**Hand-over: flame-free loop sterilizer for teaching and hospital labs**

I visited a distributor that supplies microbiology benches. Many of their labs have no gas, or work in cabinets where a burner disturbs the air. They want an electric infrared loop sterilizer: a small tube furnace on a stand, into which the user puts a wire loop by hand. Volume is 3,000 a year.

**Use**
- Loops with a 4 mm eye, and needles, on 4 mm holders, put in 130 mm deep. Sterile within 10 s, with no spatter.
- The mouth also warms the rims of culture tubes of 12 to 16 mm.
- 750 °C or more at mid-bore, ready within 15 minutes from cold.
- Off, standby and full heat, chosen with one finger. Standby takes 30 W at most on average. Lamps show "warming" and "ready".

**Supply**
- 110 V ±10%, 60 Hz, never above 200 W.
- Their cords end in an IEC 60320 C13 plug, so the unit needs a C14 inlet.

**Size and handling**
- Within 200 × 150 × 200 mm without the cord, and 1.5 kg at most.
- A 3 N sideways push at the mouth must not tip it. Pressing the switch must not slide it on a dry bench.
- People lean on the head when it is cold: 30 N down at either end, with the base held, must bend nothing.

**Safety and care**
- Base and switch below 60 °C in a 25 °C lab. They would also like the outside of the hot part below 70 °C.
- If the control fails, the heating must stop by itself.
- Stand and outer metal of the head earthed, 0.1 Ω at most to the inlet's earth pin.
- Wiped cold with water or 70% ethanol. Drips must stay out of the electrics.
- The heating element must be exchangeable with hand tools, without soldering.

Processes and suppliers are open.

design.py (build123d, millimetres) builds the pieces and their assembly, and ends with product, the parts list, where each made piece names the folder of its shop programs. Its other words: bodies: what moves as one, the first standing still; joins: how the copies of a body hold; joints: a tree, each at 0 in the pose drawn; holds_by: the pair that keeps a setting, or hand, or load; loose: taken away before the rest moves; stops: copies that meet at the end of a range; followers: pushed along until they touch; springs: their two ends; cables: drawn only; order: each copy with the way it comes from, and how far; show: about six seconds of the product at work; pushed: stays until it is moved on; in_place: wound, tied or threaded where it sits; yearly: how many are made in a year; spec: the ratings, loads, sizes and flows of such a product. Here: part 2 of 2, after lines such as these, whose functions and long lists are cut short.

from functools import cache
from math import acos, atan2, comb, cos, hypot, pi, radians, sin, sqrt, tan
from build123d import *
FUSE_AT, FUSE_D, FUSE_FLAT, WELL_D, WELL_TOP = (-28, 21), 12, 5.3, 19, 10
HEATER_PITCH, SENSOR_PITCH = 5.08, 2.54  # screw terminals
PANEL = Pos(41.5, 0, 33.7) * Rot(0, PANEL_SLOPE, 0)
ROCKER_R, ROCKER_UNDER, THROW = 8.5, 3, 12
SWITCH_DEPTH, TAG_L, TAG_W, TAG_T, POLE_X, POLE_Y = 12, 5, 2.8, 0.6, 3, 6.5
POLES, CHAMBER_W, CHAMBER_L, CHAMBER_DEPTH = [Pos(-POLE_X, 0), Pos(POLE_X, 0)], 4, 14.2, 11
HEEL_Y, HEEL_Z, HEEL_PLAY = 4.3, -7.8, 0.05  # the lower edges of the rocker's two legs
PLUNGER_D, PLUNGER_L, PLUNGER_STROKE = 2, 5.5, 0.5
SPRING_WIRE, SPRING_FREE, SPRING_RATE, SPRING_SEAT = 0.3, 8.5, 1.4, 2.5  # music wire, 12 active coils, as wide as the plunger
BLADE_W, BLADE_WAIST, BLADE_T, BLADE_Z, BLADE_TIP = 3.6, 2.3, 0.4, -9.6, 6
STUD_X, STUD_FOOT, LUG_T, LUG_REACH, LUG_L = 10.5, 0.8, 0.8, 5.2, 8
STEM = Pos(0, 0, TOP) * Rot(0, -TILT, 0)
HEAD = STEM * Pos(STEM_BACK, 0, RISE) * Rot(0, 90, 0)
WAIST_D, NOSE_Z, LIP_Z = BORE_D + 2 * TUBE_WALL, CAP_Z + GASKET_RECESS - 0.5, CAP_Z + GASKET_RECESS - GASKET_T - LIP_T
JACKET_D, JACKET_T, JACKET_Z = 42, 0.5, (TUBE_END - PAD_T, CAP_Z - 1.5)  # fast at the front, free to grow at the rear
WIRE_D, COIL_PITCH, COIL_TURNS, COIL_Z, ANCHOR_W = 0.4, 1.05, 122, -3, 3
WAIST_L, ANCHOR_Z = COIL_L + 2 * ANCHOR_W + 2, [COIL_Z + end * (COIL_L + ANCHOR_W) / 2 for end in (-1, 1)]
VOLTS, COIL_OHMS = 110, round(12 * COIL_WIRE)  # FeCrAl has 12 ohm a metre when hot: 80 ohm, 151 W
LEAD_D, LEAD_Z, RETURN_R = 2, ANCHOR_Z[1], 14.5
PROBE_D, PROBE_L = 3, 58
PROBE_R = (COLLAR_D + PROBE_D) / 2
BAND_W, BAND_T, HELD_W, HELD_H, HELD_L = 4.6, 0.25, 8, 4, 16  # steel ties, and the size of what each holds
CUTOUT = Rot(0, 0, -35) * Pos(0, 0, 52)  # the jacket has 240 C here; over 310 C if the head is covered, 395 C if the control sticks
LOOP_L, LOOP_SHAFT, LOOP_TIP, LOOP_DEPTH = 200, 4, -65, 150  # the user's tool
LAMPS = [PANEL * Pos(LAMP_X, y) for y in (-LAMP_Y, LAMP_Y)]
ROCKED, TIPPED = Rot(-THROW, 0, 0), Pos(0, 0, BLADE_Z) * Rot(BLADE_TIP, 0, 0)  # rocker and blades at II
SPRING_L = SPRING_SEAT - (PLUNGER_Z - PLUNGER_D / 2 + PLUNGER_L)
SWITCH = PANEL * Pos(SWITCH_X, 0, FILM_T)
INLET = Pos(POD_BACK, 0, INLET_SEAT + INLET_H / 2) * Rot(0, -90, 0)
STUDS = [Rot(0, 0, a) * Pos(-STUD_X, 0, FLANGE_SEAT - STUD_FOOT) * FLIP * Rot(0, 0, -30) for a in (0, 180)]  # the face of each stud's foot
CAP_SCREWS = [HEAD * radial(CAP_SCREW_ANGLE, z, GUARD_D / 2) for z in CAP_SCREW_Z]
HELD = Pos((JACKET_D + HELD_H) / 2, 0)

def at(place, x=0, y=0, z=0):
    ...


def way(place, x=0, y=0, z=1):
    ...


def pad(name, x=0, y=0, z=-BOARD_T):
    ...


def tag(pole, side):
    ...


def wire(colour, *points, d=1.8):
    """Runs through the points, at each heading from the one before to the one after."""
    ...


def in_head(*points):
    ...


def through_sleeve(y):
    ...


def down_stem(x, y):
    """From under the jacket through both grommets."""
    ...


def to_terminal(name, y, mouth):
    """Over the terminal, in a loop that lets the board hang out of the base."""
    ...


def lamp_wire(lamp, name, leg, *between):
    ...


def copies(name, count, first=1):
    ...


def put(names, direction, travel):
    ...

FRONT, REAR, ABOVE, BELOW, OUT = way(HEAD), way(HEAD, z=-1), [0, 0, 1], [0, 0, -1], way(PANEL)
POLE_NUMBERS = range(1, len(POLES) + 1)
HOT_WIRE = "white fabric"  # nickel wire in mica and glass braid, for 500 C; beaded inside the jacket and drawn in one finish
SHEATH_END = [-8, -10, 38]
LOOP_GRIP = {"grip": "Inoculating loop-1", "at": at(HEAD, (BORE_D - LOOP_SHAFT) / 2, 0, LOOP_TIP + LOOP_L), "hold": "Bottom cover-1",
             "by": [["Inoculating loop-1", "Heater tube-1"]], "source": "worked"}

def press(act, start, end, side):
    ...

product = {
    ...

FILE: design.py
    "joins": [
        ["Stem-1", "Flange-1", "weld"], ["Stem-1", "Saddle-1", "weld"],  # TIG in a jig, without filler: the 0.7 leg clears the screw heads
        *[[stud, "Flange-1", "weld"] for stud in copies("Earth stud", 2)],  # stud welds
        ["Jacket-1", "Support-1", "weld"], ["Jacket-1", "End plate-1", "weld"],  # TIG tacks on the empty can
        *[[nut, "Guard-1", "press"] for nut in copies("Clinch nut", 2)],
        *[[insert, "Shell-1", "press"] for insert in copies("Insert", 2)],  # heat-set, flush with the ledge
        *[[wound, "Heater tube-1", "linked"] for wound in ("Heater coil-1", *copies("Coil anchor", 2))],
        *[[anchor, "Heater coil-1", "weld"] for anchor in copies("Coil anchor", 2)],  # spot welds
        ["Cement-1", "Heater tube-1", "glue"], ["Cement-1", "Heater coil-1", "glue"], ["Thermocouple-1", "Cement-1", "glue"],
        *[[band, held, "tie"] for band, held in (("Band-1", "Jacket-1"), ("Band-1", "Cut-out-1"), ("Band-2", "Jacket-1"), ("Band-2", "Lead sleeve-1"))],
        ["Switch-1", "Shell-1", "snap"],
        ["Green lamp-1", "Shell-1", "glue"], ["Red lamp-1", "Shell-1", "glue"],  # epoxy, which seals their holes
        ["Overlay-1", "Shell-1", "glue"], ["Warning sign-1", "Overlay-1", "glue"], *[[foot, "Bottom cover-1", "glue"] for foot in copies("Foot", 4)],  # self-adhesive
    ],
    "joints": [
        # 0 is II (high), then O, then I (standby)
        {"name": "rocker", "type": "hinge", "on": "frame", "moves": "rocker", "at": at(SWITCH), "axis": way(PANEL, 1, 0, 0), "range": [0, 2 * THROW], "holds_by": ["Plunger-1", "Contact blade-1"]},
        *[{"name": f"blade {k}", "type": "hinge", "on": "frame", "moves": f"blade {k}", "at": at(SWITCH * TIPPED * pole), "axis": way(PANEL, -1, 0, 0), "range": [0, 2 * BLADE_TIP]}
          for k, pole in enumerate(POLES, 1)],
        *[{"name": f"plunger {k}", "type": "slide", "on": "rocker", "moves": f"plunger {k}", "at": at(SWITCH * ROCKED * pole, z=HEEL_Z), "axis": way(SWITCH * ROCKED), "range": [0, PLUNGER_STROKE]}
          for k, pole in enumerate(POLES, 1)],
        {"name": "loop", "type": "slide", "on": "frame", "moves": "loop", "at": at(HEAD), "axis": FRONT, "range": [0, LOOP_DEPTH], "loose": True, "holds_by": "hand"},
    ],
    "stops": [{"joint": "rocker", "at": angle, "between": ["Rocker-1", "Switch-1"]} for angle in (0, 2 * THROW)],
    "followers": [
        *[{"joint": f"blade {k}", "between": [f"Contact blade-{k}", "Rocker-1"], "pushed": True} for k in POLE_NUMBERS],
        *[{"joint": f"plunger {k}", "between": [f"Plunger-{k}", f"Contact blade-{k}"], "toward": -1} for k in POLE_NUMBERS],
    ],
    "springs": [{"copy": f"Plunger spring-{k}", "from": [f"plunger {k}", at(SWITCH * ROCKED * pole, z=SPRING_SEAT - SPRING_L)], "to": ["rocker", at(SWITCH * ROCKED * pole, z=SPRING_SEAT)]}
                for k, pole in enumerate(POLES, 1)],
    "cables": [
        # The inlet takes push-on receptacles; the short tags of fuse holder and rocker are soldered and sleeved
        # The fuse's two wires are long enough to lay the cover beside the shell, the rocker's two to swing the board out
        wire("brown rubber", at(INLET, -2, 7, -23), [-30, 6, 15], [-30, -4, 22], [-32, -24, 22], [-28, -28, 30], [-28, -10, 36], [-28, 10, 38], [*FUSE_AT, WELL_TOP + 25]),  # live, the inlet's left pin
        wire("brown rubber", [FUSE_AT[0], FUSE_AT[1] - 5, WELL_TOP + 16], [-24, 14, 29], [-21, 20, 26], [-20, 27, 16], [0, 28, 14], [30, 24, 14], [40, 16, 14], [39, 6, 9], tag(1, 0)),
        wire("brown rubber", tag(1, 0), at(SWITCH, 0, 0, -SWITCH_DEPTH - TAG_L - 2), tag(-1, 0), d=1.2),  # links the rocker's two poles
        wire("brown rubber", tag(1, -1), at(SWITCH, POLE_X + 3, 0, -SWITCH_DEPTH - TAG_L - 2), tag(1, 1), d=1.2),  # one pole feeds the board at I and at II
        wire("red rubber", tag(1, 1), [36, 9, 11.5], [28, 11, 15], [2, 14, 15.5], [-4, 19, 16], [3, 23, 16.5], pad("live", -3, -2, -4.5), pad("live")),
        # The other tells it of II: a rocker closes the contact opposite the side that is pressed
        wire("orange rubber", tag(-1, -1), [32, -5, 14], [30.5, 4, 15.5], [33, 15, 17], [44, 23, 18], [49, 32, 17], [40, 38, 16], pad("high", 1, 1, -5), pad("high")),
        wire("blue rubber", pad("neutral"), pad("neutral", -4, z=-6), [-16, 2, 15], [-27, -6, 13], at(INLET, -2, -7, -23)),  # neutral
        wire("#9acd32 rubber", at(INLET, 2, 0, -23), [-29, -1, 19], [-22, -2, 27], [-12, -4, 30], at(STUDS[0], 0, LUG_REACH, LUG_L), d=2.2),  # earth
        *[lamp_wire(LAMPS[0], "green", leg, (33.5, -17, 26), (32, -26, 27)) for leg in (-1, 1)],
        *[lamp_wire(LAMPS[1], "red", leg, (32, 6, 30), (32, -6, 30), (31.8, -19, 29)) for leg in (-1, 1)],
        # Each coil lead is welded to its anchor; live passes the cut-out
        wire(HOT_WIRE, *in_head((WAIST_D / 2 + WIRE_D, 0, LEAD_Z), (16, -0.6, LEAD_Z + 1), (23, -1.2, LEAD_Z + 1), (24, -7, LEAD_Z + 2)), at(HEAD * CUTOUT * HELD, z=HELD_L / 2 + 3),
             at(HEAD * CUTOUT * HELD, z=HELD_L / 2), d=LEAD_D),
        wire(HOT_WIRE, at(HEAD * CUTOUT * HELD, z=-HELD_L / 2), *in_head((21.5, -9, 38)), *through_sleeve(-LEAD_D), *down_stem(-0.9, -0.9), [-3, 3, 39], *to_terminal("heater", 0, 4.6), d=LEAD_D),
        wire(HOT_WIRE, *in_head((WAIST_D / 2 + WIRE_D, 0, ANCHOR_Z[0]), (RETURN_R - 1, 0, ANCHOR_Z[0] + 0.5), (RETURN_R, 0, ANCHOR_Z[0] + 4), (RETURN_R, 0, ANCHOR_Z[0] + 10), (RETURN_R, 0, LEAD_Z - 10),
                                (RETURN_R, 0, LEAD_Z - 4), (18, 1.2, LEAD_Z - 1), (23, 1.2, LEAD_Z - 1), (25, 2, LEAD_Z - 6)),
             *through_sleeve(LEAD_D), *down_stem(-0.9, 0.9), [-3, 5, 39], *to_terminal("heater", -HEATER_PITCH, 4.6), d=LEAD_D),
        # The thermocouple's earthed sheath screens its two cores from the mains leads; they leave it as tails over the board
        wire("stainless steel", *in_head((PROBE_R, 0, COIL_Z + PROBE_L), (PROBE_R + 0.5, 0, LEAD_Z - 3), (17, -1, LEAD_Z - 1), (23, -1, LEAD_Z - 1), (25, 0, LEAD_Z - 6)),
             *through_sleeve(0), *down_stem(1, -1), [-4, -6, 39], SHEATH_END, d=1.5),
        *[wire(colour, SHEATH_END, *to_terminal("sensor", y, 3.1), d=1) for colour, y in (("red rubber", 0), ("yellow rubber", -SENSOR_PITCH))],
        # The jacket's own earth wire, spot-welded to it and to that sheath
        wire("#9acd32 fabric", *in_head((JACKET_D / 2 - 0.3, 4, 8), (22.8, 0.8, 2)), *down_stem(0.9, 0.9), [1, 2, 35], [5, 4, 32], at(STUDS[1], 0, LUG_REACH, LUG_L), d=LEAD_D),
    ],
    "order": [
        {"group": "element", "steps": [
            {"put": ["Heater tube-1"]},
            {"put": copies("Coil anchor", 2), "in_place": "wound"}, {"put": ["Heater coil-1"], "in_place": "wound"},
            {"put": ["Cement-1"], "in_place": "poured"},  # it is spread on as a paste
            put(["Thermocouple-1"], way(HEAD, 1, 0, 0), 10), put(["Insulation-1"], REAR, 160)]},  # the blanket is wrapped round
        {"group": "heater", "steps": [
            {"put": ["Jacket-1"]}, put(["Support-1"], FRONT, 15), put(["End plate-1"], REAR, 10),
            put(["End pad-1"], FRONT, 160), put(["@element"], FRONT, 160), put(["Lead bush-1"], FRONT, 25),
            put(["Mouth gasket-1"], FRONT, 10), put(["Front cap-1"], FRONT, 20), put(copies("Toothed washer", 3, 3), REAR, 10), put(copies("Support screw", 3), REAR, 10),
            put(["Cut-out-1"], way(HEAD * CUTOUT, 1, 0, 0), 10), put(["Lead sleeve-1"], way(HEAD, 1, 0, 0), 10), {"put": copies("Band", 2), "in_place": "tied"}]},
        {"group": "head", "steps": [
            {"put": ["Guard-1"]}, {"put": copies("Clinch nut", 2), "path": [way(STEM, z=5), way(HEAD, z=-100)]}, put(["Guard grommet-1"], way(STEM, z=-1), 10),
            put(["@heater"], FRONT, 170),  # its leads go through the grommet first, in sight of the open rear end, and are drawn out as it follows
            put(["Rear cap-1"], REAR, 20), put(copies("Toothed washer", 2, 6), way(CAP_SCREWS[0]), 10), put(copies("Cap screw", 2), way(CAP_SCREWS[0]), 10)]},
        {"group": "stand", "steps": [
            {"put": ["Stem-1"]}, put(["Flange-1"], BELOW, 10), put(["Saddle-1"], way(STEM), 10), put(copies("Earth stud", 2), BELOW, 10),
            put(["@head"], way(STEM), 20), put(copies("Saddle screw", 2), way(STEM, z=-1), 10), put(["Flange grommet-1"], BELOW, 10),
            put(copies("Earth lug", 2), BELOW, 10), put(copies("Toothed washer", 2), BELOW, 20), put(copies("Stud nut", 2), BELOW, 20)]},
        {"group": "bottom", "steps": [
            {"put": ["Bottom cover-1"]}, put(["Fuse holder-1"], BELOW, 35), put(["Fuse holder nut-1"], ABOVE, 30),
            put(["Weight-1"], ABOVE, 35), put(copies("Weight washer", 2), ABOVE, 10), put(copies("Weight screw", 2), ABOVE, 15)]},
        {"put": ["Shell-1"]},
        put(copies("Insert", 2), ABOVE, 10), put(["Overlay-1"], OUT, 10), put(["Warning sign-1"], OUT, 10), put(["Green lamp-1", "Red lamp-1"], way(PANEL, z=-1), 10),
        put(["Flange seal-1"], ABOVE, 10), put(["@stand"], ABOVE, 30), put(copies("Flange screw", 2), ABOVE, 12),
        put(["Board-1"], BELOW, 30), put(copies("Board screw", 4), BELOW, 25),  # it is wired first
        put(["Switch-1", "Rocker-1", *copies("Plunger", 2), *copies("Plunger spring", 2), *copies("Contact blade", 2)], OUT, 25),  # one bought unit
        put(["Inlet-1"], BELOW, 20),
        put(["@bottom"], BELOW, 40), put(copies("Case screw", 4), BELOW, 20), put(copies("Foot", 4), BELOW, 5),
        put(["Inoculating loop-1"], FRONT, LOOP_DEPTH),
    ],
    "show": [
        {"move": {"loop": LOOP_DEPTH, "rocker": THROW}, "seconds": 1},
        {"move": {"rocker": 0}, "seconds": 0.4},
        {"light": True, "seconds": 0.6},
        {"move": {"loop": 0}, "seconds": 1.2},
        {"light": True, "seconds": 1},
        {"move": {"loop": LOOP_DEPTH}, "seconds": 1.2},
        {"move": {"rocker": 2 * THROW}, "seconds": 0.6},
    ],
    "spec": {
        "volts": VOLTS, "watts": 150, "hot": {"Heater coil-1": 840, "Heater tube-1": 825}, "grams": 1300,
        "mates": [["Inlet-1", "C14"]], "meets": ["water", "ethanol"], "wetted": ["Heater tube-1"], "range_c": [5, 825],  # the range is the bore's; only the cold outside is wiped
        "acts": [
            {"act": "plug in the cord", "mate": "IEC 60320 C13 plug", "grip": "Inlet-1", "at": at(INLET), "hold": "Shell-1", "by": ["the plug's spring contacts"],
             "curve": [[0, 0], [2, 12], [5, 30], [15, 25], [16.5, 40]], "source": "usual 20 to 40 N"},
            press("key press, O to II", THROW, 0, 1),
            {"act": "loop into the bore", "joint": "loop", "from": LOOP_DEPTH, "to": 0, "curve": [[LOOP_DEPTH, 0.01], [0, 0.01]], **LOOP_GRIP},  # downhill
            {"act": "loop out of the bore", "joint": "loop", "from": 0, "to": LOOP_DEPTH, "curve": [[0, 0.09], [LOOP_DEPTH, 0.09]], **LOOP_GRIP},
            press("key press, II to O", 0, THROW, -1),
            press("key press, O to I", THROW, 2 * THROW, -1),
            press("key press, I to O", 2 * THROW, THROW, 1),
        ],
    },
}
